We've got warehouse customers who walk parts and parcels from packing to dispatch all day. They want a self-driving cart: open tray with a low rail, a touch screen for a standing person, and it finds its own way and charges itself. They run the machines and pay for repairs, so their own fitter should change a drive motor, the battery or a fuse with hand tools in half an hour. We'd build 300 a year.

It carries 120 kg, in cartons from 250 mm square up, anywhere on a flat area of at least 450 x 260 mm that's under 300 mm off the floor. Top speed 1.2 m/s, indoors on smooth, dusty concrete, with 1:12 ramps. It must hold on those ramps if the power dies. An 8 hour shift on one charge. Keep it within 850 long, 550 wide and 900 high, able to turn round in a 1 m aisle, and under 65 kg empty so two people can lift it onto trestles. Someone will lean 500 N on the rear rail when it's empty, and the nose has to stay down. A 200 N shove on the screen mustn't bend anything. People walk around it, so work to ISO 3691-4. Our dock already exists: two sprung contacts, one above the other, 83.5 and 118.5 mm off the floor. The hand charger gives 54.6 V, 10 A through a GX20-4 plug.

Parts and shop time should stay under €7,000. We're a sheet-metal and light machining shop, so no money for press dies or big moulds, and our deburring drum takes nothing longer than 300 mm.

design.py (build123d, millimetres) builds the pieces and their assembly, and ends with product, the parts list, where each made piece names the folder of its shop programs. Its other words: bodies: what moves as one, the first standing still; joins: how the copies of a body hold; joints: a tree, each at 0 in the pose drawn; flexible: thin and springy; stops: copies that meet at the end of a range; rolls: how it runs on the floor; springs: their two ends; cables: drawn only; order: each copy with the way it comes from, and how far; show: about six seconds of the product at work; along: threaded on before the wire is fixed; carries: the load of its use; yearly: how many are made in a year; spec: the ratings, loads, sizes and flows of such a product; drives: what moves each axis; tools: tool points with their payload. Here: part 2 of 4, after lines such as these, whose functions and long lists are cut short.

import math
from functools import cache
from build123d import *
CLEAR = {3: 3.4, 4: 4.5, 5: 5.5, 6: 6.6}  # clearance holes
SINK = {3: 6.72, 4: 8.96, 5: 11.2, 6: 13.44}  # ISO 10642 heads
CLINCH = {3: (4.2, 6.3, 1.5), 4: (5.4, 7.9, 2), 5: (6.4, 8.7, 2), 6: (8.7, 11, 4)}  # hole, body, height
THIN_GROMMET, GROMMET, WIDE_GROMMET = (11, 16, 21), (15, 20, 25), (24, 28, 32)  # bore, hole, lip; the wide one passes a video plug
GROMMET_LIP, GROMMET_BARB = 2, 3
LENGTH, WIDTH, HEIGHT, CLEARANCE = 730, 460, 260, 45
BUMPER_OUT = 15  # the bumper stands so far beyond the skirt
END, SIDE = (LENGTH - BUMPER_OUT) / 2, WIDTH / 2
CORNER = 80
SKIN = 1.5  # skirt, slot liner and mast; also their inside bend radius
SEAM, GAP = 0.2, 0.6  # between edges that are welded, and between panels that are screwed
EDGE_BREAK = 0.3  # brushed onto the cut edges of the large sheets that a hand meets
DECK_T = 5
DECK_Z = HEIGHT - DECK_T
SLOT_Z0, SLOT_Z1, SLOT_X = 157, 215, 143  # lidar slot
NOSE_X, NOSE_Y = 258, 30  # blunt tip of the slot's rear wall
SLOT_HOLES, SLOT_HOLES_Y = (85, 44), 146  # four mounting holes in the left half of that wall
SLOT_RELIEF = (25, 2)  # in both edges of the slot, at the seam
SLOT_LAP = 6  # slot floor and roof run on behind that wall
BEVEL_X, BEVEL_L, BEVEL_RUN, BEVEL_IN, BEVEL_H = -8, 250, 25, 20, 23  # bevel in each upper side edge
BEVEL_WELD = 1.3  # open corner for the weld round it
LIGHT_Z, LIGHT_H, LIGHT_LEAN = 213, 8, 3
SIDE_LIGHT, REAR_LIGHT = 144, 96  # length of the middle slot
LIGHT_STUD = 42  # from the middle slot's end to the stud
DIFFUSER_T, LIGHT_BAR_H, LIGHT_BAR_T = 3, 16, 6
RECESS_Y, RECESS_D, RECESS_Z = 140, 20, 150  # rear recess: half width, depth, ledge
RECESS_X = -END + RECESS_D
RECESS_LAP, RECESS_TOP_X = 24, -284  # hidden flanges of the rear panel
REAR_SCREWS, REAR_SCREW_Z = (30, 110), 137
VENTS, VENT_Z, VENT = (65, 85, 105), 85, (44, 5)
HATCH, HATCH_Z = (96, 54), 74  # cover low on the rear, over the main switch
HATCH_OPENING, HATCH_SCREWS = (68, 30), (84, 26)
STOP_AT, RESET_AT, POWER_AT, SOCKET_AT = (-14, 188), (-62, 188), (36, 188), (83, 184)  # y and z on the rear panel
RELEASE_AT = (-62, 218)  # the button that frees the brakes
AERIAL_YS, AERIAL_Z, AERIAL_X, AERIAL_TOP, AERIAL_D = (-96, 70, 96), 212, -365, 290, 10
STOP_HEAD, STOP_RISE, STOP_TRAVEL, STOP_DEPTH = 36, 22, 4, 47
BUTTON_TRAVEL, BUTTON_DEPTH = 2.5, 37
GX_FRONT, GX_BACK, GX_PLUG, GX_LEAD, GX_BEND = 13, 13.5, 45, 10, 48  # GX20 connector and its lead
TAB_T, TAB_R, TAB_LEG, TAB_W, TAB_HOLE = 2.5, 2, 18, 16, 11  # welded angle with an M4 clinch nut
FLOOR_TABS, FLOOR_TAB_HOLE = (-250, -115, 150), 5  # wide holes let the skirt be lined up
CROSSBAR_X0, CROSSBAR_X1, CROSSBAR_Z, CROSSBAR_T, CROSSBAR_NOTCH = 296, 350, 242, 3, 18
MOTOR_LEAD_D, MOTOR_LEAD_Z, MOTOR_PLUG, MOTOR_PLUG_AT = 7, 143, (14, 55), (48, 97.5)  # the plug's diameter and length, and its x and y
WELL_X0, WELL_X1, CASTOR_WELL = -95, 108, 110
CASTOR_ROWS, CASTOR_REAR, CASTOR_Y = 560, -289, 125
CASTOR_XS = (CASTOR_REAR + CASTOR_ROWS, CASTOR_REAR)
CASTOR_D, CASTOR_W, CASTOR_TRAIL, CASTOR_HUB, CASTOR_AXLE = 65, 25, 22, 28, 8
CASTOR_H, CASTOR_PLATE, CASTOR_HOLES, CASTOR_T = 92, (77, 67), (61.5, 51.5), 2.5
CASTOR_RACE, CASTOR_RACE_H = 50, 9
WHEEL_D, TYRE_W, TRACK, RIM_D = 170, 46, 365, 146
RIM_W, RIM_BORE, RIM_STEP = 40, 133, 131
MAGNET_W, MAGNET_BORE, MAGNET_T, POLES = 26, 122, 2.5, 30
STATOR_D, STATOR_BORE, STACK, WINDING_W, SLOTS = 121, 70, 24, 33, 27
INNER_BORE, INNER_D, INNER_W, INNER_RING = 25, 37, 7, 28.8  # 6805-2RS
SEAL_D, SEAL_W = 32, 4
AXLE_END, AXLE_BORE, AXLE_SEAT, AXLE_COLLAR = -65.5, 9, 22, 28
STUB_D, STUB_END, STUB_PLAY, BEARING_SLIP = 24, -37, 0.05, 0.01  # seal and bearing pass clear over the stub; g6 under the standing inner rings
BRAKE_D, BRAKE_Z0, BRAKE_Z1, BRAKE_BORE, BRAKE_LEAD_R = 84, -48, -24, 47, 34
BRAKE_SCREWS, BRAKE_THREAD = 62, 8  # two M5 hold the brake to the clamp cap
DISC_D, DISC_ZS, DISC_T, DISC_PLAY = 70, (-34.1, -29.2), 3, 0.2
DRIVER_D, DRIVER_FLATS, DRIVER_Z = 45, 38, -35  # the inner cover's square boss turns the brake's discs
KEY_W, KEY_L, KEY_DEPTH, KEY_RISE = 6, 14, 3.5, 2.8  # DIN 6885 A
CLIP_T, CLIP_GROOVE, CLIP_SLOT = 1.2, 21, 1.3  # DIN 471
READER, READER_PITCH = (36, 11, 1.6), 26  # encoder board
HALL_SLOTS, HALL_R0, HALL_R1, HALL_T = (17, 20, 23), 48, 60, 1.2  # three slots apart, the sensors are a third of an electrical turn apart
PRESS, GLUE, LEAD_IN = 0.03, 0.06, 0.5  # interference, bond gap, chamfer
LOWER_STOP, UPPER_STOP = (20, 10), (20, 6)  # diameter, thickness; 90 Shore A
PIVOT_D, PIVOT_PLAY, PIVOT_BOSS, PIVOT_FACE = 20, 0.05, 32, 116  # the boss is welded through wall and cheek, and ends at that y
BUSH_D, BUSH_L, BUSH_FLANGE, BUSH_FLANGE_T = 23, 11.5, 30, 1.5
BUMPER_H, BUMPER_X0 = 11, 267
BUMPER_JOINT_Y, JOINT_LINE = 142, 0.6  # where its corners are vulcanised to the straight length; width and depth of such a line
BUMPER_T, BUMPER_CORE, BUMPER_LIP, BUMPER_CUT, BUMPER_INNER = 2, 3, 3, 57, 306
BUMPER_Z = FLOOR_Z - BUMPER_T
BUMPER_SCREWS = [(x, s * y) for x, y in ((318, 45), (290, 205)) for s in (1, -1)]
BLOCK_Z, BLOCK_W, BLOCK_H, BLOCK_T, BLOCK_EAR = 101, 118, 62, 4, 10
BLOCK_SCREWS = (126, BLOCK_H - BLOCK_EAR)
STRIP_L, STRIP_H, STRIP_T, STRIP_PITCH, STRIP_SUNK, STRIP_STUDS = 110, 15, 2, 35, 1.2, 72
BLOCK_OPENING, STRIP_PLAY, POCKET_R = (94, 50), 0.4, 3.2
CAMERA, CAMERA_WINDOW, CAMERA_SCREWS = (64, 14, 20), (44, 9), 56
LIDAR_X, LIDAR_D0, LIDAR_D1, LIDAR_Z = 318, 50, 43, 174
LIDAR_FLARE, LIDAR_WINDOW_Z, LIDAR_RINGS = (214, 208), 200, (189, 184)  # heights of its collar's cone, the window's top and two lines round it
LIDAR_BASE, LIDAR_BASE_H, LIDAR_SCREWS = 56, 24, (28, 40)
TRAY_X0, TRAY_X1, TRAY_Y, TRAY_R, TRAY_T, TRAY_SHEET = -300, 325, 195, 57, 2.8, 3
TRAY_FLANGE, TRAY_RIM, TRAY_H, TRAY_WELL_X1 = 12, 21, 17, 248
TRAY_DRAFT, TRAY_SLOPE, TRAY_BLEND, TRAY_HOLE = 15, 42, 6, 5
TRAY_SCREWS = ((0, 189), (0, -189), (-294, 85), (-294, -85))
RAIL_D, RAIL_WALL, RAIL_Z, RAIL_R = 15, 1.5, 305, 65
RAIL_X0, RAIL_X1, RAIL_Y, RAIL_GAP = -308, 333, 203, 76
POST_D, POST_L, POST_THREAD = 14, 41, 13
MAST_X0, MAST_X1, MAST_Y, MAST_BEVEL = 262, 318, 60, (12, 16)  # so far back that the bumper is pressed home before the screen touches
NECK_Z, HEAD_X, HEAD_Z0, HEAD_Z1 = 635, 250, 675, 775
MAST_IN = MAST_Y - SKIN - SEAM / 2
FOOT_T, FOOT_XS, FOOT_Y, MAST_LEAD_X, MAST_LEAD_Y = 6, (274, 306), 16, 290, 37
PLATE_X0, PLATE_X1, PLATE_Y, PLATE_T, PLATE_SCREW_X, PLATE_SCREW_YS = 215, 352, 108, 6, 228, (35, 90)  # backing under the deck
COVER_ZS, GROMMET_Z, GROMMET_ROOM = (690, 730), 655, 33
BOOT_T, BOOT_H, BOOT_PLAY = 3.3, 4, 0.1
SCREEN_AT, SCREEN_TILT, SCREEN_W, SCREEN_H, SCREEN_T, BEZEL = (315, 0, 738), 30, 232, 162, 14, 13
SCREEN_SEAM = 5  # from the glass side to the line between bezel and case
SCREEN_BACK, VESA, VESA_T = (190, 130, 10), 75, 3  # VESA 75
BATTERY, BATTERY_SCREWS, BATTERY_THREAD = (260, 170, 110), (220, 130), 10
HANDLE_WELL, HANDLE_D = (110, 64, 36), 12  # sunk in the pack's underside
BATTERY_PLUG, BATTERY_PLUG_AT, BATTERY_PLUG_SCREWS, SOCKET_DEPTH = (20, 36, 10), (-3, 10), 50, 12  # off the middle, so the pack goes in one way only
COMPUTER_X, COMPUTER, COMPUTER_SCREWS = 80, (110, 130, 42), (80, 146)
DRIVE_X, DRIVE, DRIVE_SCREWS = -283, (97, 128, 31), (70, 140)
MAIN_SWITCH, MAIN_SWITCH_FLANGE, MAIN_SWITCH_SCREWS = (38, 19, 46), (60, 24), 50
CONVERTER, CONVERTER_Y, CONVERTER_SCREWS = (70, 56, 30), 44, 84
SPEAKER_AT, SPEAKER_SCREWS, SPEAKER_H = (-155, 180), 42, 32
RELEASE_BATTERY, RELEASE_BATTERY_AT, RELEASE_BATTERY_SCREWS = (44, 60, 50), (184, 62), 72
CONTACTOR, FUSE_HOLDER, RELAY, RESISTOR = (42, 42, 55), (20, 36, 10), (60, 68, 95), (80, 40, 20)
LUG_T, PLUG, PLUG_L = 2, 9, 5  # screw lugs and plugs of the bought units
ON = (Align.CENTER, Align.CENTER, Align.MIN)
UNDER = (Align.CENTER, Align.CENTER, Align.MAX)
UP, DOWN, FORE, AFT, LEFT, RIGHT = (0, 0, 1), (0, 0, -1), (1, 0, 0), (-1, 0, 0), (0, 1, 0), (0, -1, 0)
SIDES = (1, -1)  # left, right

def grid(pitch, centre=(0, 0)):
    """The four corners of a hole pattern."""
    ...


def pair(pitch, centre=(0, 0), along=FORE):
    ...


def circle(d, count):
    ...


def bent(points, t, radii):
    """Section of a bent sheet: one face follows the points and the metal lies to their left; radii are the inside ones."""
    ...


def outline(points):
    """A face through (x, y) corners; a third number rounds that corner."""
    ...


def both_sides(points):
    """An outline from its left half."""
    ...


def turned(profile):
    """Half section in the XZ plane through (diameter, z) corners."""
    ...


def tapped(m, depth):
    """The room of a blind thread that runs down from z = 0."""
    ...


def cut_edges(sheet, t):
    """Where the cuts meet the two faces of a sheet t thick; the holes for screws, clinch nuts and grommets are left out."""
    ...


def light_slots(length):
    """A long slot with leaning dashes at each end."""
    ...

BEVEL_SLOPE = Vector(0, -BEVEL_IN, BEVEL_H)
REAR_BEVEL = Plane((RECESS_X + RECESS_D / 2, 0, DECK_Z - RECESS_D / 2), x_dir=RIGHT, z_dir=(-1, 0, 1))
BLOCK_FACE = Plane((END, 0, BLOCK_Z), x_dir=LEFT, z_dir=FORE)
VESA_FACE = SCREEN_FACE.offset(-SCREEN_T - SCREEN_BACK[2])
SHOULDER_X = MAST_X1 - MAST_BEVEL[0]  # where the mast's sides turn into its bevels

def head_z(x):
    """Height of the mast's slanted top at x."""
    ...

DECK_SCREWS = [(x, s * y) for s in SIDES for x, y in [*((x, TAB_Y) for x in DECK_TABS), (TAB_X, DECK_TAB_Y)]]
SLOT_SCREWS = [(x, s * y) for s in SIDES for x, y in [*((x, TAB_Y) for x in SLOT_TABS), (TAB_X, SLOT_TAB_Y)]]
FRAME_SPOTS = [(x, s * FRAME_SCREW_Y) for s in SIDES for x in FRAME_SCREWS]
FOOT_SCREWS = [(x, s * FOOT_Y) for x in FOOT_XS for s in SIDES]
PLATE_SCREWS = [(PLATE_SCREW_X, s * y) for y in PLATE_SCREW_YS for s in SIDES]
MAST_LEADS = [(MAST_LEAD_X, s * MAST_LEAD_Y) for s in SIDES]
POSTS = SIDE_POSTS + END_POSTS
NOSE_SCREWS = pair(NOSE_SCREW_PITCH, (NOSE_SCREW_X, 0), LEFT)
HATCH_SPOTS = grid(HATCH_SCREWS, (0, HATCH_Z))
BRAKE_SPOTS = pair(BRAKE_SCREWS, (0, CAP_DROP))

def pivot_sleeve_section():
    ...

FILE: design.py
def make_pivot_sleeve():
    """It sets the two bushes further apart than the rocker is thick, toward the wheel."""
    with BuildPart() as sleeve:
        revolve(turned(pivot_sleeve_section()), Axis.Z)
    return sleeve.part


def ring(bore, d, height):
    with BuildPart() as part:
        with BuildSketch():
            Circle(d / 2)
            Circle(bore / 2, mode=Mode.SUBTRACT)
        extrude(amount=height)
    return part.part


def disc(d, height):
    with BuildPart() as part:
        Cylinder(d / 2, height, align=ON)
    return part.part


def make_lower_stop():
    return disc(*LOWER_STOP)


def make_upper_stop():
    return disc(*UPPER_STOP)


# ---------------------------------------------------------------- bumper


def make_bumper_plate(brushed=True):
    x0, side, clear = BUMPER_X0 + 2, SIDE + BUMPER_CORE, CASTOR_WELL / 2 + 1  # it keeps clear of the castors
    cut_x = CASTOR_XS[0] + clear
    with BuildPart() as plate:
        with BuildSketch(Plane.XY.offset(BUMPER_Z)):
            add(outline(both_sides([(END + BUMPER_CORE, side, CORNER + BUMPER_CORE), (x0, side), (x0, CASTOR_Y + clear, 3), (cut_x, CASTOR_Y + clear, 52), (cut_x, CASTOR_Y - clear, 15), (BUMPER_INNER, CASTOR_Y - clear, 3)])))
            with Locations(BUMPER_SCREWS):
                Circle(FLOOR_TAB_HOLE / 2, mode=Mode.SUBTRACT)
        extrude(amount=BUMPER_T)
        if brushed:
            chamfer(cut_edges(plate.part, BUMPER_T), EDGE_BREAK)
    return plate.part


# ---------------------------------------------------------------- skirt, slot and deck


@cache
def make_left_skirt(brushed=True):
    run, rolled = [(END, GAP / 2), (END, SIDE), (-END, SIDE)], [CORNER - SKIN] * 2
    with BuildPart() as skirt:
        extrude(Plane.XY.offset(CLEARANCE) * bent([*run, (-END, GAP / 2)], SKIN, rolled), amount=RECESS_Z - CLEARANCE, dir=UP)
        cheek = [(-END, RECESS_Y), (-END + 2 * RECESS_D, RECESS_Y - 2 * RECESS_D)]
        extrude(Plane.XY.offset(RECESS_Z) * bent([*run, *cheek], SKIN, [*rolled, SKIN]), amount=DECK_Z - RECESS_Z, dir=UP)
        with Locations((-END, 0, RECESS_Z)):  # relief under the cheek
            Box(6 * RECESS_D, 2 * RECESS_Y + 6, 2, align=ON, mode=Mode.SUBTRACT)
        with BuildSketch(Plane.XZ):  # lidar slot, the step over the bumper, the notch for the bevel
            with Locations((SLOT_X, SLOT_Z0)):
                Rectangle(END, SLOT_Z1 - SLOT_Z0, align=Align.MIN)
            with Locations((BUMPER_X0 - 1, 0)):
                Rectangle(END, BUMPER_CUT, align=Align.MIN)
            low, top = BEVEL_L / 2 + BEVEL_WELD / 2, BEVEL_L / 2 + BEVEL_RUN + 1.5 * BEVEL_WELD
            with Locations((BEVEL_X, DECK_Z)):
                Polygon((-top, 0), (-low, -BEVEL_H - BEVEL_WELD), (low, -BEVEL_H - BEVEL_WELD), (top, 0), align=None)
        extrude(amount=-WIDTH, mode=Mode.SUBTRACT)
        with BuildSketch(Plane.XZ.offset(-SIDE)):
            with Locations((BEVEL_X, LIGHT_Z)):
                add(light_slots(SIDE_LIGHT))
        extrude(amount=SKIN, mode=Mode.SUBTRACT)
        with BuildSketch(BLOCK_FACE):
            RectangleRounded(*BLOCK_OPENING, 3)
            with Locations(grid(BLOCK_SCREWS)):
                Circle(CLINCH[3][0] / 2)
        extrude(amount=-SKIN, mode=Mode.SUBTRACT)
        with BuildSketch(Plane.YZ.offset(END)):
            with Locations((0, (SLOT_Z0 + SLOT_Z1) / 2)):
                RectangleRounded(SLOT_RELIEF[0], SLOT_Z1 - SLOT_Z0 + 2 * SLOT_RELIEF[1], 1)
        extrude(amount=-SKIN, mode=Mode.SUBTRACT)
        with BuildSketch(Plane.YZ.offset(-END)):  # the way to the main switch, rear screws and vents
            with Locations((0, HATCH_Z)):
                RectangleRounded(*HATCH_OPENING, 3)
            with Locations(HATCH_SPOTS):
                Circle(CLINCH[3][0] / 2)
            with Locations([(y, REAR_SCREW_Z) for y in REAR_SCREWS]):
                Circle(CLEAR[4] / 2)
            with Locations([(y, VENT_Z) for y in VENTS]):
                SlotOverall(*VENT, rotation=90)
        extrude(amount=SKIN, mode=Mode.SUBTRACT)
        if brushed:
            chamfer(cut_edges(skirt.part, SKIN), EDGE_BREAK)
    return skirt.part


def make_right_skirt(brushed=True):
    return mirror(make_left_skirt(brushed), Plane.XZ)


def make_rear_cover():
    with BuildPart() as cover:
        with BuildSketch():
            RectangleRounded(*HATCH, 4)
            with Locations(grid(HATCH_SCREWS)):
                Circle(CLEAR[3] / 2 + SEAM, mode=Mode.SUBTRACT)
        extrude(amount=SKIN)
    return cover.part


def make_bevel(brushed=True):
    """A strip with a triangular facet folded at each end; x along the body, z up the slope, the outside toward +y."""
    slope, half = BEVEL_SLOPE.length, BEVEL_L / 2
    rise, tip = slope - SEAM, Vector(half + BEVEL_RUN, BEVEL_IN * BEVEL_H / slope, BEVEL_H**2 / slope - SEAM)  # the facet's point, at the deck's edge
    with BuildPart() as bevel:
        extrude(bent([(tip.X, tip.Y), (half, 0), (-half, 0), (-tip.X, tip.Y)], SKIN, [SKIN] * 2), amount=rise, dir=UP)
        for s in SIDES:
            root = Vector(s * half, 0, 0)
            out = Vector(s * tip.X, tip.Y, 0) - root
            facet = Plane(root, x_dir=out, z_dir=out.cross(Vector(UP)))
            for z in (0, rise):
                extrude(facet * outline([(0.8, z), (out.length, tip.Z), (out.length + 1, tip.Z), (out.length + 1, z)]), amount=2 * SKIN, both=True, mode=Mode.SUBTRACT)
        if brushed:  # the facets' edges lie in the weld or under the deck
            chamfer([e for e in cut_edges(bevel.part, SKIN) if e.length > half], EDGE_BREAK)
    return bevel.part


def make_tab():
    with BuildPart() as tab:
        extrude(Plane.XZ * bent([(TAB_LEG, 0), (0, 0), (0, -TAB_LEG)], TAB_T, [TAB_R]), amount=TAB_W / 2, both=True)
        with Locations((TAB_HOLE, 0, 0)):
            Hole(CLINCH[4][0] / 2)
    return tab.part


def slot_outline(play):
    """Left half of the slot's floor and roof."""
    inset = SKIN + play
    return [(END - inset, SIDE - inset, CORNER - inset), (SLOT_X - SLOT_LAP, SIDE - inset), (NOSE_X - SLOT_LAP, NOSE_Y)]


def make_slot_floor(brushed=True):
    with BuildPart() as floor:
        extrude(Plane.XY.offset(SLOT_Z0) * outline(both_sides(slot_outline(GAP))), amount=SKIN, dir=DOWN)
        with Locations([(x, y, SLOT_Z0) for x, y in SLOT_SCREWS]):
            Hole(CLEAR[4] / 2)
        with Locations([(x, y, SLOT_Z0) for x, y in NOSE_SCREWS]):
            Hole(CLINCH[4][0] / 2)
        if brushed:
            chamfer(cut_edges(floor.part, SKIN), EDGE_BREAK)
    return floor.part


def make_slot_wall():
    with BuildPart() as wall:
        extrude(Plane.XY.offset(SLOT_Z0) * bent(both_sides([(SLOT_X, GAP + SKIN - SIDE), (NOSE_X, -NOSE_Y)]), SKIN, [SKIN] * 2), amount=SLOT_Z1 - SLOT_Z0 - GAP, dir=UP)
        wing = Vector(SLOT_X - NOSE_X, SIDE - SKIN - GAP - NOSE_Y, 0)
        middle = Vector(NOSE_X, NOSE_Y, (SLOT_Z0 + SLOT_Z1) / 2) + wing * ((SLOT_HOLES_Y - NOSE_Y) / wing.Y)
        with BuildSketch(Plane(middle, x_dir=wing, z_dir=wing.cross(Vector(UP)))):
            with Locations(grid(SLOT_HOLES)):
                Circle(CLEAR[3] / 2)
        extrude(amount=-SKIN, mode=Mode.SUBTRACT)
    return wall.part


def make_slot_roof():
    """One half; turned over, it is the other."""
    with BuildPart() as roof:
        with BuildSketch():
            add(outline([(END - SKIN, GAP / 2), *slot_outline(0), (NOSE_X - SLOT_LAP, GAP / 2)]))
            with Locations((LIDAR_X, 0)):
                Circle(LIDAR_BASE / 2 + 1.5, mode=Mode.SUBTRACT)
            with Locations([p for p in SLOT_SCREWS if p[1] > 0]):  # for the slot floor's screws and their driver
                Circle(5, mode=Mode.SUBTRACT)
        extrude(amount=SKIN)
    return roof.part


def make_rear_panel(brushed=True):
    inner, crease = -END + SKIN, DECK_Z - RECESS_D
    wall_y = RECESS_Y - RECESS_D - SKIN - GAP
    top_y, ledge_y, slope = wall_y - RECESS_D + 1, RECESS_Y - 5, RECESS_D / math.sqrt(2) - 1.5
    with BuildPart() as panel:
        section = [(RECESS_TOP_X, DECK_Z), (RECESS_X + RECESS_D, DECK_Z), (RECESS_X, crease), (RECESS_X, RECESS_Z), (inner, RECESS_Z), (inner, RECESS_Z - RECESS_LAP)]
        extrude(Plane.XZ * bent(section, SKIN, [SKIN] * 4), amount=ledge_y, both=True)
        for s in SIDES:  # the edges follow the skirt's cheeks
            extrude(outline([(inner + 3.5, s * ledge_y), (RECESS_X - 2, s * wall_y), (0, s * wall_y), (0, s * ledge_y)]), amount=HEIGHT, dir=UP, mode=Mode.SUBTRACT)
            extrude(REAR_BEVEL * outline([(s * wall_y, -slope), (s * top_y, slope), (s * top_y, 60), (s * ledge_y, 60), (s * ledge_y, -slope)]), amount=40, both=True, mode=Mode.SUBTRACT)
        with BuildSketch(REAR_BEVEL):
            add(light_slots(REAR_LIGHT))
        extrude(amount=-SKIN, mode=Mode.SUBTRACT)
        with BuildSketch(Plane.YZ.offset(RECESS_X)):
            for spots, d in (([STOP_AT], 22.3), ([POWER_AT, RESET_AT, RELEASE_AT], 19.2), ([SOCKET_AT], 20.2), ([(y, AERIAL_Z) for y in AERIAL_YS], 8.4)):
                with Locations(spots):
                    Circle(d / 2)
        extrude(amount=SKIN, mode=Mode.SUBTRACT)
        with BuildSketch(Plane.YZ.offset(inner)):
            with Locations([(s * y, REAR_SCREW_Z) for s in SIDES for y in REAR_SCREWS]):
                Circle(CLINCH[4][0] / 2)
        extrude(amount=SKIN, mode=Mode.SUBTRACT)
        with Locations([(x, y, DECK_Z) for x, y in TRAY_SCREWS[2:]]):
            Hole(CLINCH[4][0] / 2, SKIN)
        if brushed:  # the bevel's ends lie against the cheeks
            chamfer([e for e in cut_edges(panel.part, SKIN) if abs(e.center().Y) < top_y - GAP or e.center().Z < crease - SKIN], EDGE_BREAK)
    return panel.part


def diffuser(length):
    with BuildPart() as strip:
        with BuildSketch():
            RectangleRounded(length + 2 * LIGHT_STUD + 12, LIGHT_BAR_H, 2)
            with Locations(pair(length + 2 * LIGHT_STUD)):
                Circle(2.5, mode=Mode.SUBTRACT)
        extrude(amount=DIFFUSER_T)
    return strip.part


def make_side_diffuser():
    return diffuser(SIDE_LIGHT)


def make_rear_diffuser():
    return diffuser(REAR_LIGHT)


def make_deck(brushed=True):
    near, far = BEVEL_L / 2, BEVEL_L / 2 + BEVEL_RUN
    edge = [(END, SIDE, CORNER), (BEVEL_X + far, SIDE), (BEVEL_X + near, SIDE - BEVEL_IN), (BEVEL_X - near, SIDE - BEVEL_IN), (BEVEL_X - far, SIDE), (-END, SIDE, CORNER),
            (-END, RECESS_Y), (-END + 2 * RECESS_D, RECESS_Y - 2 * RECESS_D)]
    with BuildPart() as deck:
        with BuildSketch(Plane.XY.offset(DECK_Z)):
            add(outline(both_sides(edge)))
            for spots, d in ((TRAY_SCREWS[:2], 4), (TRAY_SCREWS[2:], CLEAR[4]), (FOOT_SCREWS, CLEAR[6]), (MAST_LEADS, WIDE_GROMMET[1])):
                with Locations(*spots):
                    Circle(d / 2, mode=Mode.SUBTRACT)
        extrude(amount=DECK_T)
        for spots, m in ((DECK_SCREWS, 4), (FRAME_SPOTS + PLATE_SCREWS, 5)):
            with Locations([(x, y, HEIGHT) for x, y in spots]):
                CounterSinkHole(CLEAR[m] / 2, SINK[m] / 2, counter_sink_angle=90)
        with Locations([Plane((x, y, DECK_Z), z_dir=DOWN) for x, y in POSTS]):
            CounterSinkHole(CLEAR[5] / 2, SINK[5] / 2, counter_sink_angle=90)
        if brushed:
            chamfer(cut_edges(deck.part, DECK_T), EDGE_BREAK)
    return deck.part


def make_contact_block():
    with BuildPart() as block:
        with BuildSketch() as plan:
            Rectangle(BLOCK_W, BLOCK_H)
            with Locations(pair(BLOCK_SCREWS[1], along=LEFT)):  # ears for the screws
                SlotCenterToCenter(BLOCK_SCREWS[0], BLOCK_EAR)
            fillet([v for v in plan.vertices() if abs(abs(v.X) - BLOCK_W / 2) < 0.01 and abs(v.Y) < BLOCK_SCREWS[1] / 2], 3.5)
        extrude(amount=BLOCK_T)
        with BuildSketch(Plane.XY.offset(BLOCK_T)):
            with Locations(pair(STRIP_PITCH, along=LEFT)):
                RectangleRounded(STRIP_L + STRIP_PLAY, STRIP_H + STRIP_PLAY, POCKET_R)
        extrude(amount=-STRIP_SUNK, mode=Mode.SUBTRACT)
        with BuildSketch():
            RectangleRounded(CAMERA_WINDOW[0] + STRIP_PLAY, CAMERA_WINDOW[1] + STRIP_PLAY, POCKET_R)
            with Locations(grid((STRIP_STUDS, STRIP_PITCH))):
                Circle(CLEAR[4] / 2)
            with Locations(grid(BLOCK_SCREWS)):
                Circle(CLEAR[3] / 2)
        extrude(amount=BLOCK_T, mode=Mode.SUBTRACT)
        with Locations([(x, y, BLOCK_T) for x, y in pair(CAMERA_SCREWS)]):
            CounterSinkHole(CLEAR[3] / 2, SINK[3] / 2, counter_sink_angle=90)
    return block.part


def make_contact_strip():
    with BuildPart() as strip:
        with BuildSketch():
            RectangleRounded(STRIP_L, STRIP_H, 3)
            with Locations(pair(STRIP_STUDS)):
                Circle(2, mode=Mode.SUBTRACT)
        extrude(amount=STRIP_T)
    return strip.part


# ---------------------------------------------------------------- tray, rail and mast


def tray_rim(lift):
    """The raised rim as a solid on z = 0: its underside with lift 0, its upper face with lift TRAY_T."""
    top, t = TRAY_H - TRAY_T + lift, TRAY_T
    draft, slope = math.radians(TRAY_DRAFT), math.radians(TRAY_SLOPE)
    foot = TRAY_FLANGE + (t - lift) / math.cos(draft) - t * math.tan(draft)  # from the tray's edge to the rim's foot
    brim = TRAY_FLANGE + TRAY_RIM - (t - lift) * math.tan((math.pi / 2 - slope) / 2)  # and to the well's upper edge
    well_x1 = TRAY_WELL_X1 + TRAY_FLANGE + TRAY_RIM
    with BuildPart() as rim:
        with BuildSketch():
            with Locations(((TRAY_X0 + TRAY_X1) / 2, 0)):
                RectangleRounded(TRAY_X1 - TRAY_X0 - 2 * foot, 2 * (TRAY_Y - foot), TRAY_R - foot)
        extrude(amount=top, taper=TRAY_DRAFT)
        with BuildSketch(Plane.XY.offset(top)):
            with Locations(((TRAY_X0 + well_x1) / 2, 0)):
                RectangleRounded(well_x1 - TRAY_X0 - 2 * brim, 2 * (TRAY_Y - brim), TRAY_R + 12 - brim)
        extrude(amount=-top, taper=TRAY_SLOPE, mode=Mode.SUBTRACT)
        fillet(rim.edges().group_by(Axis.Z)[-1], TRAY_BLEND - t + lift)
    return rim.part


def tray_form(lift, margin):
    """Rim and floor blended, on a base that reaches margin past the tray."""
    with BuildPart() as form:
        with Locations(((TRAY_X0 + TRAY_X1) / 2, 0, lift)):
            Box(TRAY_X1 - TRAY_X0 + 2 * margin, 2 * (TRAY_Y + margin), 10, align=UNDER)
        add(tray_rim(lift))
        roots = form.edges().filter_by_position(Axis.Z, lift - 0.01, lift + 0.01)
        inside = lambda e, by: TRAY_X0 + by < e.center().X < TRAY_X1 - by and abs(e.center().Y) < TRAY_Y - by
        fillet([e for e in roots if inside(e, TRAY_FLANGE + TRAY_RIM)], 2 * TRAY_BLEND - lift)
        roots = form.edges().filter_by_position(Axis.Z, lift - 0.01, lift + 0.01)
        fillet([e for e in roots if inside(e, 1) and not inside(e, TRAY_FLANGE + TRAY_RIM)], TRAY_T + 1.5 - lift)
    return form.part


def tray_outline():
    notch = BOOT_T + 0.7
    return outline(both_sides([(MAST_X0 - notch, MAST_Y + notch, 4), (TRAY_X1, MAST_Y + notch), (TRAY_X1, TRAY_Y, TRAY_R), (TRAY_X0, TRAY_Y, TRAY_R)]))


def make_tray():
    upper, lower = tray_form(TRAY_T, 10), tray_form(0, 20)
    with BuildPart() as tray:
        add(upper)
        add(lower, mode=Mode.SUBTRACT)
        extrude(Plane.XY.offset(-1) * tray_outline(), amount=TRAY_H + 2, dir=UP, mode=Mode.INTERSECT)
        with Locations(*TRAY_SCREWS):
            Hole(TRAY_HOLE / 2)
    return tray.part


def make_rail():
    with BuildPart() as rail:
        with BuildLine() as path:
            FilletPolyline(both_sides([(RAIL_X1, RAIL_GAP), (RAIL_X1, RAIL_Y), (RAIL_X0, RAIL_Y)]), radius=RAIL_R)
        with BuildSketch(Plane((RAIL_X1, RAIL_GAP, 0), z_dir=LEFT)):
            Circle(RAIL_D / 2)
            Circle(RAIL_D / 2 - RAIL_WALL, mode=Mode.SUBTRACT)
        sweep(path=path.line)
    return rail.part


def make_rail_post():
    with BuildPart() as post:
        Cylinder(POST_D / 2, POST_L, align=ON)
        chamfer(post.edges().sort_by(Axis.Z)[0], LEAD_IN)
        with Locations((0, 0, RAIL_Z - HEIGHT)):  # coped to the rail
            Cylinder(RAIL_D / 2, 2 * POST_D, rotation=(0, 90, 0), mode=Mode.SUBTRACT)
        with Locations(Plane((0, 0, 0), z_dir=DOWN)):
            add(tapped(5, POST_THREAD), mode=Mode.SUBTRACT)
    return post.part


def mast_section(x0, out=0.0):
    """Corners of the mast from its right rear edge round the front, grown by out."""
    turn = math.atan2(MAST_BEVEL[0], MAST_BEVEL[1])
    return both_sides([(x0 - out, -MAST_Y - out), (SHOULDER_X + out * math.tan((math.pi / 2 - turn) / 2), -MAST_Y - out), (MAST_X1 + out, MAST_BEVEL[1] - MAST_Y - out * math.tan(turn / 2))])


def make_mast(brushed=True):
    flat, ease = SHOULDER_X - 2, 2  # the slanted cut pauses across each bend
    top_x = VESA_FACE.origin.X - (HEAD_Z1 - VESA_FACE.origin.Z) * math.tan(math.radians(SCREEN_TILT))
    side = [(MAST_X0, HEIGHT), (END, HEIGHT), (END, head_z(SHOULDER_X + ease)), (flat, head_z(SHOULDER_X + ease)), (flat, head_z(flat)), (top_x, HEAD_Z1), (HEAD_X, HEAD_Z1), (HEAD_X, HEAD_Z0), (MAST_X0, NECK_Z)]
    with BuildPart() as mast:
        extrude(Plane.XY.offset(HEIGHT) * bent(mast_section(HEAD_X), SKIN, [SKIN] * 4), amount=HEAD_Z1 - HEIGHT, dir=UP)
        extrude(Plane.XZ * outline(side), amount=2 * MAST_Y, both=True, mode=Mode.INTERSECT)
        across = math.hypot(*MAST_BEVEL)
        for s in SIDES:
            way = Vector(MAST_BEVEL[0], -s * MAST_BEVEL[1], 0)
            face = Plane((SHOULDER_X, s * MAST_Y, 0), x_dir=way, z_dir=way.cross(Vector(UP)))
            cut = [(2 * ease, head_z(SHOULDER_X + ease)), (across - ease, head_z(MAST_X1)), (across + 20, head_z(MAST_X1)), (across + 20, HEAD_Z1), (2 * ease, HEAD_Z1)]
            extrude(face * outline(cut), amount=10, both=True, mode=Mode.SUBTRACT)
        with Locations((MAST_X1, 0, head_z(MAST_X1))):
            Box(10, 2 * (MAST_Y - MAST_BEVEL[1]), 40, align=ON, mode=Mode.SUBTRACT)
        with Locations(Plane((MAST_X1, 0, GROMMET_Z), z_dir=FORE)):
            Hole(WIDE_GROMMET[1] / 2, SKIN)
        if brushed:
            chamfer(cut_edges(mast.part, SKIN), EDGE_BREAK)
    return mast.part


def make_mast_back():
    with BuildPart() as back:
        with BuildSketch():
            Rectangle(2 * MAST_IN, NECK_Z - HEIGHT - 1, align=(Align.CENTER, Align.MIN))
        extrude(amount=SKIN)
    return back.part


def make_head_cover():
    with BuildPart() as cover:
        extrude(Plane.XZ * bent([(MAST_X0 + 2, HEAD_Z1), (HEAD_X, HEAD_Z1), (HEAD_X, HEAD_Z0), (MAST_X0, NECK_Z)], SKIN, [SKIN] * 2), amount=MAST_Y - SKIN - GAP, both=True)
        with BuildSketch(Plane.YZ.offset(HEAD_X)):
            with Locations([(s * (MAST_Y - SKIN - TAB_HOLE), z) for z in COVER_ZS for s in SIDES]):
                Circle(CLEAR[4] / 2)
        extrude(amount=SKIN, mode=Mode.SUBTRACT)
    return cover.part


def make_screen_plate():
    slope = lambda x: (VESA_FACE.origin.X - x) / math.sin(math.radians(SCREEN_TILT))
    top, shoulder, nose = VESA / 2 + 12, slope(SHOULDER_X - 1), slope(MAST_X1 - SKIN - SEAM)
    narrow = MAST_Y - MAST_BEVEL[1] - 1
    with BuildPart() as plate:
        with BuildSketch():
            Polygon((narrow, nose), (MAST_IN, shoulder), (MAST_IN, top), (-MAST_IN, top), (-MAST_IN, shoulder), (-narrow, nose), align=None)
            with Locations(grid((VESA, VESA))):
                Circle(CLEAR[4] / 2, mode=Mode.SUBTRACT)
        extrude(amount=-VESA_T)
    return plate.part


def make_mast_foot():
    inset = SKIN + SEAM / 2
    with BuildPart() as foot:
        with BuildSketch(Plane.XY.offset(HEIGHT)):
            add(outline([(x, y, 2) for x, y in mast_section(MAST_X0, -inset)]))
            with Locations(FOOT_SCREWS):
                Circle(3, mode=Mode.SUBTRACT)
            with Locations(MAST_LEADS):
                Circle(GROMMET_ROOM / 2, mode=Mode.SUBTRACT)
        extrude(amount=FOOT_T)
    return foot.part


def make_mast_plate():
    """It backs the deck under the mast and spreads a push on the screen to both side walls."""
    with BuildPart() as plate:
        with BuildSketch(Plane.XY.offset(DECK_Z)):
            with Locations(((PLATE_X0 + PLATE_X1) / 2, 0)):
                RectangleRounded(PLATE_X1 - PLATE_X0, 2 * PLATE_Y, 8)
            for spots, d in ((PLATE_SCREWS, 5), (MAST_LEADS, GROMMET_ROOM)):
                with Locations(spots):
                    Circle(d / 2, mode=Mode.SUBTRACT)
        extrude(amount=-PLATE_T)
        with Locations([Plane((x, y, DECK_Z - PLATE_T), z_dir=DOWN) for x, y in FOOT_SCREWS]):
            CounterSinkHole(CLEAR[6] / 2, SINK[6] / 2, counter_sink_angle=90)
    return plate.part


def boot_step():
    """The room over the boot's low front, where it steps down from the tray's rim."""
    step = TRAY_X1 - TRAY_FLANGE
    with BuildPart() as room:
        extrude(Plane.XZ * outline([(step - 6, TRAY_H + 1), (step + 4, BOOT_H), (END + 5, BOOT_H), (END + 5, TRAY_H + 1)]), amount=SIDE, both=True)
    return room.part


def make_mast_boot():
    with BuildPart() as boot:
        with BuildSketch():
            add(outline([(x, y, BOOT_T) for x, y in mast_section(MAST_X0, BOOT_T)]))
            add(outline(mast_section(MAST_X0, BOOT_PLAY)), mode=Mode.SUBTRACT)
        extrude(amount=TRAY_H + 1)
        add(boot_step(), mode=Mode.SUBTRACT)
    return boot.part


# ---------------------------------------------------------------- standard parts


def key_socket(across, z, depth):
    return extrude(Plane.XY.offset(z) * outline(circle(across / math.cos(math.pi / 6), 6)), amount=depth, dir=DOWN, mode=Mode.PRIVATE)


def shank(m, length):
    return [(0, -length), (0.78 * m, -length), (m, 0.12 * m - length)]


def button_screw(m, length):  # ISO 7380
    d, h, across = {3: (5.7, 1.65, 2), 4: (7.6, 2.2, 2.5), 5: (9.5, 2.75, 3), 6: (10.5, 3.3, 4)}[m]
    with BuildPart() as screw:
        revolve(turned([*shank(m, length), (m, 0), (d, 0), (d, 0.15 * h), (0.85 * d, 0.62 * h, h), (0.46 * d, h), (0, h)]), Axis.Z)
        add(key_socket(across, h, 0.6 * h), mode=Mode.SUBTRACT)
    return screw.part


def sunk_screw(m, length):  # ISO 10642
    with BuildPart() as screw:
        revolve(turned([*shank(m, length), (m, (m - SINK[m]) / 2), (SINK[m], 0), (0, 0)]), Axis.Z)
        add(key_socket(2 * m / 3 if m % 3 == 0 else m / 2 + 0.5, 0, 0.4 * m), mode=Mode.SUBTRACT)
    return screw.part


def headed_screw(m, length, d, h):  # ISO 4762
    with BuildPart() as screw:
        revolve(turned([*shank(m, length), (m, 0), (d, 0), (d, h, 0.15 * h), (0, h)]), Axis.Z)
        add(key_socket(d / 2, h, h / 2), mode=Mode.SUBTRACT)
    return screw.part

def hex_nut(bore, across, height, z=0):  # ISO 4032 and panel nuts
    with BuildPart() as nut:
        with BuildSketch(Plane.XY.offset(z)):
            RegularPolygon(across / 2, 6, major_radius=False)
            Circle(bore / 2, mode=Mode.SUBTRACT)
        extrude(amount=height)
    return nut.part


def lock_nut(m, across, height, total):  # ISO 10511
    with BuildPart() as nut:
        add(hex_nut(m, across, height))
        revolve(turned([(m, height), (0.95 * across, height), (0.95 * across, total, 0.1 * across), (m, total)]), Axis.Z)
    return nut.part


def lathed(*profile):
    with BuildPart() as part:
        revolve(turned(profile), Axis.Z)
    return part.part


def clinch_nut(m, sizes=None):
    hole, d, h = sizes or CLINCH[m]
    return lathed((m, -0.9), (hole, -0.9), (hole, 0), (d, 0), (d, h), (m, h))


def race(bore, d, height, c=0.3):
    """A ring with its edges broken."""
    return lathed((bore + 2 * c, 0), (d - 2 * c, 0), (d, c), (d, height - c), (d - 2 * c, height), (bore + 2 * c, height), (bore, height - c), (bore, c))


def weld_stud():  # ISO 13918 PT M3 x 10
    return lathed((0, 0), (4.5, 0), (4.5, 1), (2.7, 1), (2.7, 2), (3, 2), (3, 9.7), (2.4, 10), (0, 10))


def parallel_key():
    with BuildPart() as key:
        with BuildSketch():
            SlotOverall(KEY_L, KEY_W)
        extrude(amount=KEY_W)
    return key.part


def circlip(groove):
    inner = groove / 2
    with BuildPart() as clip:
        with BuildSketch():
            with Locations((0, 0.55)):
                Circle(inner + 2.25)
            with Locations((0, -0.6 * inner)):  # lugs
                Rectangle(11.6, inner, align=(Align.CENTER, Align.MAX))
            Circle(inner + 4.2, mode=Mode.INTERSECT)
            Circle(inner, mode=Mode.SUBTRACT)
            Rectangle(3.6, 2 * inner, align=(Align.CENTER, Align.MAX), mode=Mode.SUBTRACT)
            with Locations(pair(7.6, (0, -inner - 1.6))):
                Circle(1, mode=Mode.SUBTRACT)
        extrude(amount=CLIP_T)
    return clip.part


def shaft_seal():
    return lathed((SEAL_D, 0), (SEAL_D, SEAL_W), (SEAL_D - 3, SEAL_W), (SEAL_D - 3, 1.5), (INNER_BORE + 2.5, 1.5), (INNER_BORE + 2, SEAL_W - 1), (INNER_BORE, SEAL_W - 1.5), (INNER_BORE + 1, 0))


def flanged_bush():
    """The flange's back lies on z = 0, and the bush runs down from it."""
    tip = BUSH_FLANGE_T - BUSH_L
    return lathed((PIVOT_D, tip), (BUSH_D - 0.6, tip), (BUSH_D, tip + 0.6), (BUSH_D, 0), (BUSH_FLANGE, 0), (BUSH_FLANGE, BUSH_FLANGE_T), (PIVOT_D + 1, BUSH_FLANGE_T), (PIVOT_D, BUSH_FLANGE_T - 0.5))


def push_grommet(sizes, wall):
    (bore, hole, d), lip, tip = sizes, GROMMET_LIP, -wall - GROMMET_BARB
    return lathed((bore, lip), (d, lip, 0.4 * lip), (d, 0), (hole, 0), (hole, -wall), (hole + 2, -wall), (hole - 1, tip), (bore, tip))


def axle_grommet():
    return lathed((MOTOR_LEAD_D, 2), (MOTOR_LEAD_D + 1.5, -2), (13, -2), (13, 0), (AXLE_BORE + 0.3, 0), (AXLE_BORE + 0.3, 7), (AXLE_BORE - 0.6, 8), (MOTOR_LEAD_D, 8))


def rail_plug():
    bore = RAIL_D - 2 * RAIL_WALL
    ribs = [p for z in (-3, -6, -9) for p in ((bore - 1, z + 1.5), (bore + 0.5, z + 1.5), (bore + 0.5, z + 0.9), (bore - 1, z))]
    return lathed((0, 3), (RAIL_D, 3, 2), (RAIL_D, 0), (bore - 1, 0), *ribs, (bore - 2, -10), (0, -10))


def ring_terminal():
    with BuildPart() as terminal:
        with BuildSketch():
            Circle(4.75)
            Rectangle(9, 4.8, align=(Align.MIN, Align.CENTER))
            Circle(2.15, mode=Mode.SUBTRACT)
        extrude(amount=1)
        with BuildSketch(Plane((8.3, 0, 2.8), z_dir=FORE)):  # barrel in its sleeve
            Circle(3.35)
        extrude(amount=13.5)
    return terminal.part


# ---------------------------------------------------------------- motor sets, tyres, castors and bumper


def stator_stack():
    root = STATOR_BORE / 2 + 5
    with BuildPart() as stack:
        with BuildSketch():
            Circle(STATOR_D / 2)
            Circle(STATOR_D / 2 - 2.5, mode=Mode.SUBTRACT)
            with PolarLocations(STATOR_D / 2, SLOTS, start_angle=180 / SLOTS):
                Rectangle(8, 2.5, mode=Mode.SUBTRACT)
            Circle(root)
            with PolarLocations(root - 1, SLOTS):
                Rectangle(STATOR_D / 2 - root, 5, align=(Align.MIN, Align.CENTER))
            Circle(STATOR_BORE / 2, mode=Mode.SUBTRACT)
        extrude(amount=STACK / 2, both=True)
        chamfer(stack.edges().filter_by(GeomType.CIRCLE).group_by(SortBy.RADIUS)[0], LEAD_IN)
    return stack.part


def windings():
    with BuildPart() as coils:
        with BuildSketch(Plane.YZ.offset(STATOR_BORE / 2 + 6)) as coil:
            RectangleRounded(9.2, WINDING_W, 4)
            Rectangle(5, STACK, mode=Mode.SUBTRACT)
        one = extrude(amount=16, mode=Mode.PRIVATE)
        with PolarLocations(0, SLOTS):
            add(one)
    return coils.part


def magnet_ring():
    with BuildPart() as rotor:
        with BuildSketch():
            Circle((RIM_BORE - GLUE) / 2)
            Circle(MAGNET_BORE / 2, mode=Mode.SUBTRACT)
            with PolarLocations(MAGNET_BORE / 2, POLES):
                Rectangle(2 * MAGNET_T, 1.5, mode=Mode.SUBTRACT)
        extrude(amount=MAGNET_W / 2, both=True)
        chamfer(rotor.edges().filter_by(GeomType.CIRCLE).group_by(SortBy.RADIUS)[-1], LEAD_IN)
    return rotor.part


def encoder_board():
    with BuildPart() as board:
        with BuildSketch():
            RectangleRounded(*READER[:2], 3)
            with Locations(pair(READER_PITCH)):
                Circle(1.6, mode=Mode.SUBTRACT)
        extrude(amount=READER[2])
        with Locations((0, -2.5, READER[2])):  # the sensor, under the code ring
            Box(5, 5, 2.9, align=ON)
    return board.part


def hall_board():
    """An arc on the ends of the windings; its three sensors reach into the slots, beside the magnets."""
    first, middle, last = ((slot + 0.5) * 360 / SLOTS for slot in HALL_SLOTS)
    with BuildPart() as board:
        with BuildSketch(Plane.XZ.rotated((0, 0, first - 5))):
            with Locations((HALL_R0, WINDING_W / 2)):
                Rectangle(HALL_R1 - HALL_R0, HALL_T, align=Align.MIN)
        revolve(axis=Axis.Z, revolution_arc=last - first + 10)
        with Locations([Rot(0, 0, angle) * Pos(HALL_R1 - 1, 0, WINDING_W / 2) for angle in (first, middle, last)]):
            Box(1.8, 2, 8, align=UNDER)
    return board.part


def brake():
    """Coil, springs, armature, middle plate and end plate; a disc runs on each side of the middle plate."""
    room = DISC_D + 2
    slots = [p for z in reversed(DISC_ZS) for p in ((BRAKE_BORE, z + DISC_T + DISC_PLAY), (room, z + DISC_T + DISC_PLAY), (room, z - DISC_PLAY), (BRAKE_BORE, z - DISC_PLAY))]
    with BuildPart() as body:
        revolve(turned([(STUB_D, BRAKE_Z0), (BRAKE_D, BRAKE_Z0, 1), (BRAKE_D, BRAKE_Z1, 1), (BRAKE_BORE, BRAKE_Z1), *slots, (BRAKE_BORE, STUB_END), (STUB_D, STUB_END)]), Axis.Z)
        with Locations([(x, y, BRAKE_Z0) for x, y in BRAKE_SPOTS]):
            Cylinder(2.5, BRAKE_THREAD, align=ON, mode=Mode.SUBTRACT)
    return body.part


def brake_disc():
    with BuildPart() as rotor:
        with BuildSketch():
            Circle(DISC_D / 2)
            RectangleRounded(DRIVER_FLATS + DISC_PLAY, DRIVER_FLATS + DISC_PLAY, 5, mode=Mode.SUBTRACT)
        extrude(amount=DISC_T)
    return rotor.part


def motor_plug():
    """Both halves, mated and moulded on their cables."""
    d, length = MOTOR_PLUG
    return lathed((MOTOR_LEAD_D, 0), (d, 0, 0.5), (d, length / 2 - 1), (d - 1, length / 2), (d, length / 2 + 1), (d, length - 12), (MOTOR_LEAD_D + 2, length), (MOTOR_LEAD_D, length))


def tyre():
    return lathed((RIM_D, -TYRE_W / 2), (WHEEL_D, -TYRE_W / 2, 8), (WHEEL_D, TYRE_W / 2, 8), (RIM_D, TYRE_W / 2))


CASTOR_CROWN = -CASTOR_T - CASTOR_RACE_H
CASTOR_HUB_AT = Plane((-CASTOR_TRAIL, 0, CASTOR_D / 2 - CASTOR_H), z_dir=LEFT)


def castor_plate():
    under = CASTOR_CROWN - CASTOR_T - 0.2
    with BuildPart() as plate:
        with BuildSketch():
            RectangleRounded(*CASTOR_PLATE, 6)
            with Locations(grid(CASTOR_HOLES)):
                Circle(CLEAR[6] / 2, mode=Mode.SUBTRACT)
        extrude(amount=-CASTOR_T)
        race = -CASTOR_T - 0.45 * CASTOR_RACE_H  # upper ball race, and the king pin riveted under the fork
        revolve(turned([(0, -1), (CASTOR_RACE - 14, -1), (CASTOR_RACE - 4, race), (10, race), (10, under), (15, under), (10, under - 2.4), (0, under - 2.4)]), Axis.Z)
    return plate.part


def castor_fork():
    hub = CASTOR_HUB_AT.origin
    with BuildPart() as fork:
        legs = [(CASTOR_HUB / 2 + CASTOR_T, -CASTOR_H), (CASTOR_HUB / 2 + CASTOR_T, CASTOR_CROWN)]
        extrude(Plane.YZ * bent(both_sides(legs), CASTOR_T, [1.5 * CASTOR_T] * 2), amount=CASTOR_D, both=True)
        side = [(CASTOR_RACE / 2, CASTOR_CROWN), (-CASTOR_RACE / 2, CASTOR_CROWN), (hub.X - 12, hub.Z - 10, 8), (hub.X + 6, hub.Z - 10, 10), (CASTOR_RACE / 2, CASTOR_CROWN - CASTOR_RACE_H)]
        extrude(Plane.XZ * outline(side), amount=CASTOR_D, both=True, mode=Mode.INTERSECT)
        with Locations((0, 0, CASTOR_CROWN)):  # lower ball race
            Cone(CASTOR_RACE / 2, CASTOR_RACE / 2 - 2, CASTOR_RACE_H / 2, align=ON)
            Cylinder(5.1, 2 * CASTOR_RACE_H, mode=Mode.SUBTRACT)
        with Locations(CASTOR_HUB_AT):
            Cylinder(CASTOR_AXLE / 2, CASTOR_HUB + 2 * CASTOR_T)
        with BuildSketch([CASTOR_HUB_AT.offset(z) for z in (CASTOR_HUB / 2 + CASTOR_T, -CASTOR_HUB / 2 - CASTOR_T - 3.5)]):  # bolt head and nut
            RegularPolygon(6.5, 6, major_radius=False)
        extrude(amount=3.5)
    return fork.part


def castor_wheel():
    hub, w, bore = CASTOR_HUB / 2 - 0.2, CASTOR_W / 2, CASTOR_AXLE + 0.2
    half = [(bore, hub), (18, hub), (18, w - 7), (CASTOR_D - 22, w - 7), (CASTOR_D - 22, w - 0.8), (CASTOR_D - 16, w - 0.8), (CASTOR_D - 16, w), (CASTOR_D, w, 4)]
    return lathed(*both_sides(half))


def bumper_profile():
    """A rubber U with a switching chamber in its nose; it is pushed onto the edge of the bumper plate."""
    def band(inner, outer):
        edge = lambda out: outline(both_sides([(END + out, SIDE + out, CORNER + out), (0, SIDE + out)]))
        return edge(outer) - edge(inner)

    with BuildPart() as profile:
        extrude(Plane.XY.offset(CLEARANCE) * band(-BUMPER_LIP, BUMPER_OUT), amount=BUMPER_H, dir=UP)
        split(bisect_by=Plane.YZ.offset(BUMPER_X0))
        fillet([e for e in profile.edges().filter_by(Plane.XY) if max(e.center().X - END, abs(e.center().Y) - SIDE) > BUMPER_OUT - 1 or e.length > 1.5 * (CORNER + BUMPER_OUT - 1) and e.geom_type == GeomType.CIRCLE], 3)
        extrude(Plane.XY.offset(BUMPER_Z) * band(-2 * BUMPER_LIP, BUMPER_CORE), amount=BUMPER_T, dir=UP, mode=Mode.SUBTRACT)
        for s in SIDES:
            with BuildSketch(Plane.XZ.offset(s * BUMPER_JOINT_Y)):
                with Locations((END, CLEARANCE + BUMPER_H / 2)):
                    Rectangle(2 * BUMPER_OUT, 2 * BUMPER_H, align=(Align.MIN, Align.CENTER))
                    RectangleRounded(2 * (BUMPER_OUT - JOINT_LINE), BUMPER_H - 2 * JOINT_LINE, 3 - JOINT_LINE, mode=Mode.SUBTRACT)
            extrude(amount=JOINT_LINE / 2, both=True, mode=Mode.SUBTRACT)
    return profile.part


# ---------------------------------------------------------------- controls, lights, sensors and screen


def stop_body():
    return lathed((0, -13), (22, -13), (22, 0), (29.5, 0), (29.5, 7, 1.2), (18.3, 7), (18.3, 6 - STOP_TRAVEL - 2), (0, 6 - STOP_TRAVEL - 2))


def stop_head():
    return lathed((0, 4.2), (18, 4.2), (18, 7.5 + STOP_TRAVEL), (STOP_HEAD, 7.5 + STOP_TRAVEL, 1), (STOP_HEAD, STOP_RISE, 6), (0, STOP_RISE))


def stop_contacts():
    with BuildPart() as contacts:
        with Locations((0, 0, -13)):
            Box(29.5, 29.5, 6, align=UNDER)
            with GridLocations(10, 0, 2, 1):
                Box(9.7, 38, STOP_DEPTH - 13, align=UNDER)
    return contacts.part


def button_body():
    well = -0.6 - BUTTON_TRAVEL
    with BuildPart() as body:
        revolve(turned([(0, 7 - BUTTON_DEPTH), (17, 7 - BUTTON_DEPTH), (17, -16), (19, -16), (19, 0), (22, 0), (22, 1.2), (20.4, 2), (14.7, 2), (14.7, well), (0, well)]), Axis.Z)
        with Locations([(x, 0, -BUTTON_DEPTH) for x in (-4.75, 0, 4.75)]):
            Box(0.5, 2.8, 7, align=ON)
    return body.part


def button_cap():
    return lathed((0, -0.5), (14.5, -0.5), (14.5, 2.3, 0.3), (0, 2.3))


def charging_socket():
    """GX20: the panel's back lies on z = 0."""
    with BuildPart() as socket:
        revolve(turned([(0, 5 - GX_BACK), (20, 5 - GX_BACK), (20, -2.5), (24, -2.5), (24, 0), (20, 0), (20, GX_FRONT), (17, GX_FRONT), (17, 1), (0, 1)]), Axis.Z)
        with Locations([(x, y, -GX_BACK) for x, y in grid((7.8, 7.8))]):  # solder cups
            Cylinder(1, 5, align=ON)
    return socket.part


def charging_plug():
    """GX20 plug on the end of the charger's lead; it shares the socket's origin."""
    back = GX_PLUG + 1
    with BuildPart() as plug:
        revolve(turned([(0, 1), (16.7, 1), (16.7, GX_FRONT), (20, GX_FRONT), (20, 4.5), (23.5, 4.5), (23.5, 16.6), (21, 16.6), (21, back - 11), (14, back - 8), (14, back), (0, back)]), Axis.Z)
        with Locations((0, 0, back - 3.5)):  # cable clamp
            Box(21, 5, 5)
        with BuildSketch(Plane.XY.offset(back)):
            Circle(GX_LEAD / 2)
        revolve(axis=Axis((-GX_BEND, 0, back), RIGHT), revolution_arc=80)
    return plug.part


def aerial():
    """Right-angle aerial on an M8 bulkhead connector; y is up."""
    reach, rise = RECESS_X - AERIAL_X, AERIAL_TOP - AERIAL_Z
    with BuildPart() as whip:
        revolve(turned([(0, -10), (8, -10), (8, 0), (AERIAL_D + 2, 0), (AERIAL_D + 2, 8), (AERIAL_D, 8), (AERIAL_D, reach - 2), (0, reach - 2)]), Axis.Z)
        rod = turned([(0, -6), (AERIAL_D + 1, -6, 2), (AERIAL_D + 1, 22), (AERIAL_D - 1, 24), (AERIAL_D - 3, rise, 3), (0, rise)])
        revolve(Plane((0, 0, reach), z_dir=LEFT) * rod, Axis((0, 0, reach), LEFT))
    return whip.part


def light_bar(length):
    with BuildPart() as bar:
        with BuildSketch():
            Rectangle(length + 2 * LIGHT_STUD + 12, LIGHT_BAR_H)
            with Locations(pair(length + 2 * LIGHT_STUD)):
                Circle(CLEAR[3] / 2, mode=Mode.SUBTRACT)
        extrude(amount=LUG_T)
        Box(length + 2 * LIGHT_STUD - 14, LIGHT_BAR_H, LIGHT_BAR_T, align=ON)
    return bar.part


def lidar():
    """It hangs from z = 0."""
    foot, (brim, neck, rim, tip) = -LIDAR_BASE_H, (z - CROSSBAR_Z for z in (*LIDAR_FLARE, LIDAR_WINDOW_Z, LIDAR_Z))
    with BuildPart() as base:
        with BuildSketch():
            RectangleRounded(LIDAR_BASE, LIDAR_BASE, 8)
        extrude(amount=foot)
        with Locations(grid(LIDAR_SCREWS)):
            Cylinder(1.5, 7, align=UNDER, mode=Mode.SUBTRACT)
        revolve(turned([(0, foot), (LIDAR_BASE - 1, foot), (LIDAR_BASE - 1, brim), (LIDAR_D0, neck), (LIDAR_D0, rim), (0, rim)]), Axis.Z)
    across = lambda z: LIDAR_D1 + (LIDAR_D0 - 2 - LIDAR_D1) * (z - tip) / (rim - tip)
    rings = [(across(z + dz) - 2 * deep, z + dz) for z in (z - CROSSBAR_Z for z in LIDAR_RINGS) for dz, deep in ((JOINT_LINE, 0), (0, JOINT_LINE), (-JOINT_LINE, 0))]
    return base.part, lathed((0, rim), (across(rim), rim), *rings, (LIDAR_D1, tip, 3), (0, tip))


def depth_camera():
    with BuildPart() as camera:
        Box(*CAMERA, align=UNDER)
        with BuildSketch():
            RectangleRounded(*CAMERA_WINDOW, 3)
        extrude(amount=BLOCK_T - 0.2)
        with Locations(pair(CAMERA_SCREWS)):
            Cylinder(1.5, 8, align=UNDER, mode=Mode.SUBTRACT)
    return camera.part


def screen_case():
    with BuildPart() as case:
        with BuildSketch():
            RectangleRounded(SCREEN_W, SCREEN_H, 3)
        extrude(amount=-SCREEN_T)
        chamfer(case.edges().group_by(Axis.Z)[-1], 0.8)
        with BuildSketch(Plane.XY.offset(-SCREEN_SEAM)):
            Rectangle(SCREEN_W, SCREEN_H)
            RectangleRounded(SCREEN_W - 2 * JOINT_LINE, SCREEN_H - 2 * JOINT_LINE, 3 - JOINT_LINE, mode=Mode.SUBTRACT)
        extrude(amount=-JOINT_LINE, mode=Mode.SUBTRACT)
        with BuildSketch(Plane.XY.offset(-SCREEN_T)):
            RectangleRounded(*SCREEN_BACK[:2], 8)
        extrude(amount=-SCREEN_BACK[2])
        Box(SCREEN_W - 2 * BEZEL + 2.4, SCREEN_H - 2 * BEZEL + 2.4, 2.5, align=UNDER, mode=Mode.SUBTRACT)
        with Locations([(x, y, -SCREEN_T - SCREEN_BACK[2]) for x, y in grid((VESA, VESA))]):
            Cylinder(2, 7, align=ON, mode=Mode.SUBTRACT)
        with Locations(*SCREEN_PORTS.values()):
            Box(PLUG, PLUG, PLUG_L, align=UNDER)
    return case.part


def screen_glass():
    with BuildPart() as glass:
        with Locations((0, 0, -0.5)):
            Box(SCREEN_W - 2 * BEZEL, SCREEN_H - 2 * BEZEL, 2, align=UNDER)
    return glass.part


# ---------------------------------------------------------------- battery and electrical units


def ports(size, way, spots):
    """The ends of the plugs on one face of a case that stands on z = 0; spots are the two coordinates in that face."""
    found = {}
    for name, (u, v) in spots.items():
        at = (u, v, size[2] + PLUG_L) if way == UP else (way[0] * (size[0] / 2 + PLUG_L), u, v) if way[0] else (u, way[1] * (size[1] / 2 + PLUG_L), v)
        found[name] = Plane(at, x_dir=FORE if way == UP else UP, z_dir=way)
    return found


BATTERY_PORTS = ports(BATTERY_PLUG, UP, {"+": (0, -10), "-": (0, 10)})
COMPUTER_PORTS = ports(COMPUTER, FORE, {"12 V": (-44, 14), "screen": (-22, 30), "camera": (-10, 14), "lidar": (-10, 30), "touch": (12, 30), "video": (24, 30)})
COMPUTER_PORTS |= ports(COMPUTER, AFT, {"aerial 1": (-56, 30), "controller": (-26, 14), "aerial 2": (32, 30), "aerial 3": (44, 30), "speaker": (56, 14)})
DRIVE_PORTS = ports(DRIVE, UP, {"+": (34, 46), "-": (34, 22), "precharge": (18, 54), "can": (34, 0), "left speed": (34, -26), "right speed": (34, -41), "safety": (34, -56), "release": (14, -40)})
DRIVE_PORTS |= ports(DRIVE, LEFT, {"left": (0, 18)}) | ports(DRIVE, RIGHT, {"right": (0, 18), "resistor": (24, 13)})
CONVERTER_PORTS = ports(CONVERTER, AFT, {"a": (22, 17), "b": (11, 17), "c": (-11, 17), "d": (-22, 17)})
CONTACTOR_PORTS = ports(CONTACTOR, UP, {"in": (10, 4), "out": (-10, 4), "coil": (0, -12)})
FUSE_PORTS = ports(FUSE_HOLDER, UP, {"in": (0, 10), "out": (0, -10)})
RELAY_PORTS = ports(RELAY, UP, {"stop": (-22, 24), "left speed": (-22, 8), "right speed": (-22, -8), "drive": (-22, -24), "plug": (-7, 24), "release": (-7, -8), "reset": (-7, -24),
                                "coil": (8, 24), "precharge": (8, 8), "scanner": (8, -8), "edge": (8, -24), "24 V": (23, 24), "status": (23, -8), "fields": (23, -24)})
RELEASE_PORTS = ports(RELEASE_BATTERY, UP, {"charge": (-14, -20), "out": (-10, 22)})
MAIN_SWITCH_PORTS = {name: Plane((y, 0, -MAIN_SWITCH[2] - PLUG_L), z_dir=DOWN) for name, y in (("in", 10), ("out", -10))}
RESISTOR_PORTS = ports(RESISTOR, UP, {"lead": (-10, 0)})
SCREEN_PORTS = {name: Plane((x, -SCREEN_BACK[1] / 2 - PLUG_L, -SCREEN_T - SCREEN_BACK[2] / 2), x_dir=FORE, z_dir=RIGHT) for name, x in (("12 V", -84), ("touch", 70), ("video", 84))}


def unit(size, screws, plugs, fins=0, corner=2):
    """A case on z = 0 with a lug at each screw, its plugs and its cooling fins."""
    with BuildPart() as case:
        with BuildSketch():
            RectangleRounded(*size[:2], corner)
        extrude(amount=size[2])
        if fins:
            with Locations((0, 0, size[2])):
                with GridLocations(0, (size[1] - 4) / fins, 1, fins):
                    Box(size[0], (size[1] - 4) / fins - 2, 6, align=UNDER, mode=Mode.SUBTRACT)
        with BuildSketch():
            RectangleRounded(*(max(2 * abs(p[i]) for p in screws) + 11 for i in (0, 1)), 3)
            with Locations(screws):
                Circle(CLEAR[4] / 2, mode=Mode.SUBTRACT)
        extrude(amount=LUG_T)
        with Locations(*plugs.values()):
            Box(PLUG, PLUG, PLUG_L + 1, align=UNDER)
    return case.part


def main_switch():
    with BuildPart() as breaker:
        with BuildSketch():
            RectangleRounded(*MAIN_SWITCH[:2], 1)
        extrude(amount=-MAIN_SWITCH[2])
        with BuildSketch():
            RectangleRounded(*MAIN_SWITCH_FLANGE, 3)
            with Locations(pair(MAIN_SWITCH_SCREWS)):
                Circle(CLEAR[3] / 2, mode=Mode.SUBTRACT)
        extrude(amount=LUG_T)
        extrude(Plane.XZ * outline([(-14, LUG_T), (14, LUG_T), (14, LUG_T + 2.5), (0, LUG_T + 0.8), (-14, LUG_T + 0.8)]), amount=7, both=True)
        with Locations(*MAIN_SWITCH_PORTS.values()):
            Box(PLUG, PLUG, PLUG_L + 1, align=UNDER)
    return breaker.part


def hanging_unit(size, screws, plugs, drop):
    """A unit whose case goes on down through its shelf, and ends in a lead-in."""
    upper = unit(size, screws, plugs)
    with BuildPart() as case:
        with BuildSketch():
            RectangleRounded(*size[:2], 2)
        extrude(amount=-drop)
        chamfer(case.edges().group_by(Axis.Z)[0], 1.5)
        add(upper)
    return case.part


def battery():
    """Its contacts lie at the bottom of a socket, out of a finger's reach."""
    length, width, depth = HANDLE_WELL
    with BuildPart() as pack:
        Box(*BATTERY, align=ON)
        fillet(pack.edges().filter_by(Axis.X), 3)
        with BuildSketch(Plane.XY.offset(BATTERY[2])):
            with Locations(BATTERY_PLUG_AT):
                RectangleRounded(BATTERY_PLUG[0] + GAP, BATTERY_PLUG[1] + GAP, 2)
        extrude(amount=-SOCKET_DEPTH, mode=Mode.SUBTRACT)
        with BuildSketch():
            RectangleRounded(length, width, 12)
        extrude(amount=depth, mode=Mode.SUBTRACT)
        with Locations((0, 0, HANDLE_D / 2 + 1)):
            Cylinder(HANDLE_D / 2, length, rotation=(0, 90, 0))
        with Locations(grid(BATTERY_SCREWS)):
            Cylinder(2.5, BATTERY_THREAD, align=ON, mode=Mode.SUBTRACT)
    return pack.part


def speaker():
    """It lies on its flange and sounds downward."""
    with BuildPart() as frame:
        with BuildSketch():
            RectangleRounded(52, 52, 5)
            with Locations(grid((SPEAKER_SCREWS, SPEAKER_SCREWS))):
                Circle(CLEAR[3] / 2, mode=Mode.SUBTRACT)
        extrude(amount=LUG_T)
        revolve(turned([(0, 0), (47, 0), (40, 18), (40, SPEAKER_H), (0, SPEAKER_H)]), Axis.Z)
        revolve(turned([(0, 0), (44, 0), (17, 13), (0, 10)]), Axis.Z, mode=Mode.SUBTRACT)
    return frame.part


# ---------------------------------------------------------------- where each copy stands

PLACES = {}


def place(name, *spots):
    """Notes where copies of a piece stand, and gives their names."""
    known = PLACES.setdefault(name, [])
    known += [spot.location if isinstance(spot, Plane) else spot for spot in spots]
    return [f"{name}-{k + 1}" for k in range(len(known) - len(spots), len(known))]


def on(spots, z, way=UP, frame=Pos()):
    """Places at the (x, y) spots of a frame, at height z, with their axis up or down."""
    return [frame * Plane((x, y, z), x_dir=FORE, z_dir=way).location for x, y in spots]


def point(frame, *at):
    return [round(v, 3) for v in (frame * Pos(*at)).position]


def way(frame, direction):
    return [round(v, 4) for v in (frame * Pos(*direction)).position - frame.position]


JOINS, BODIES = [], {"frame": []}
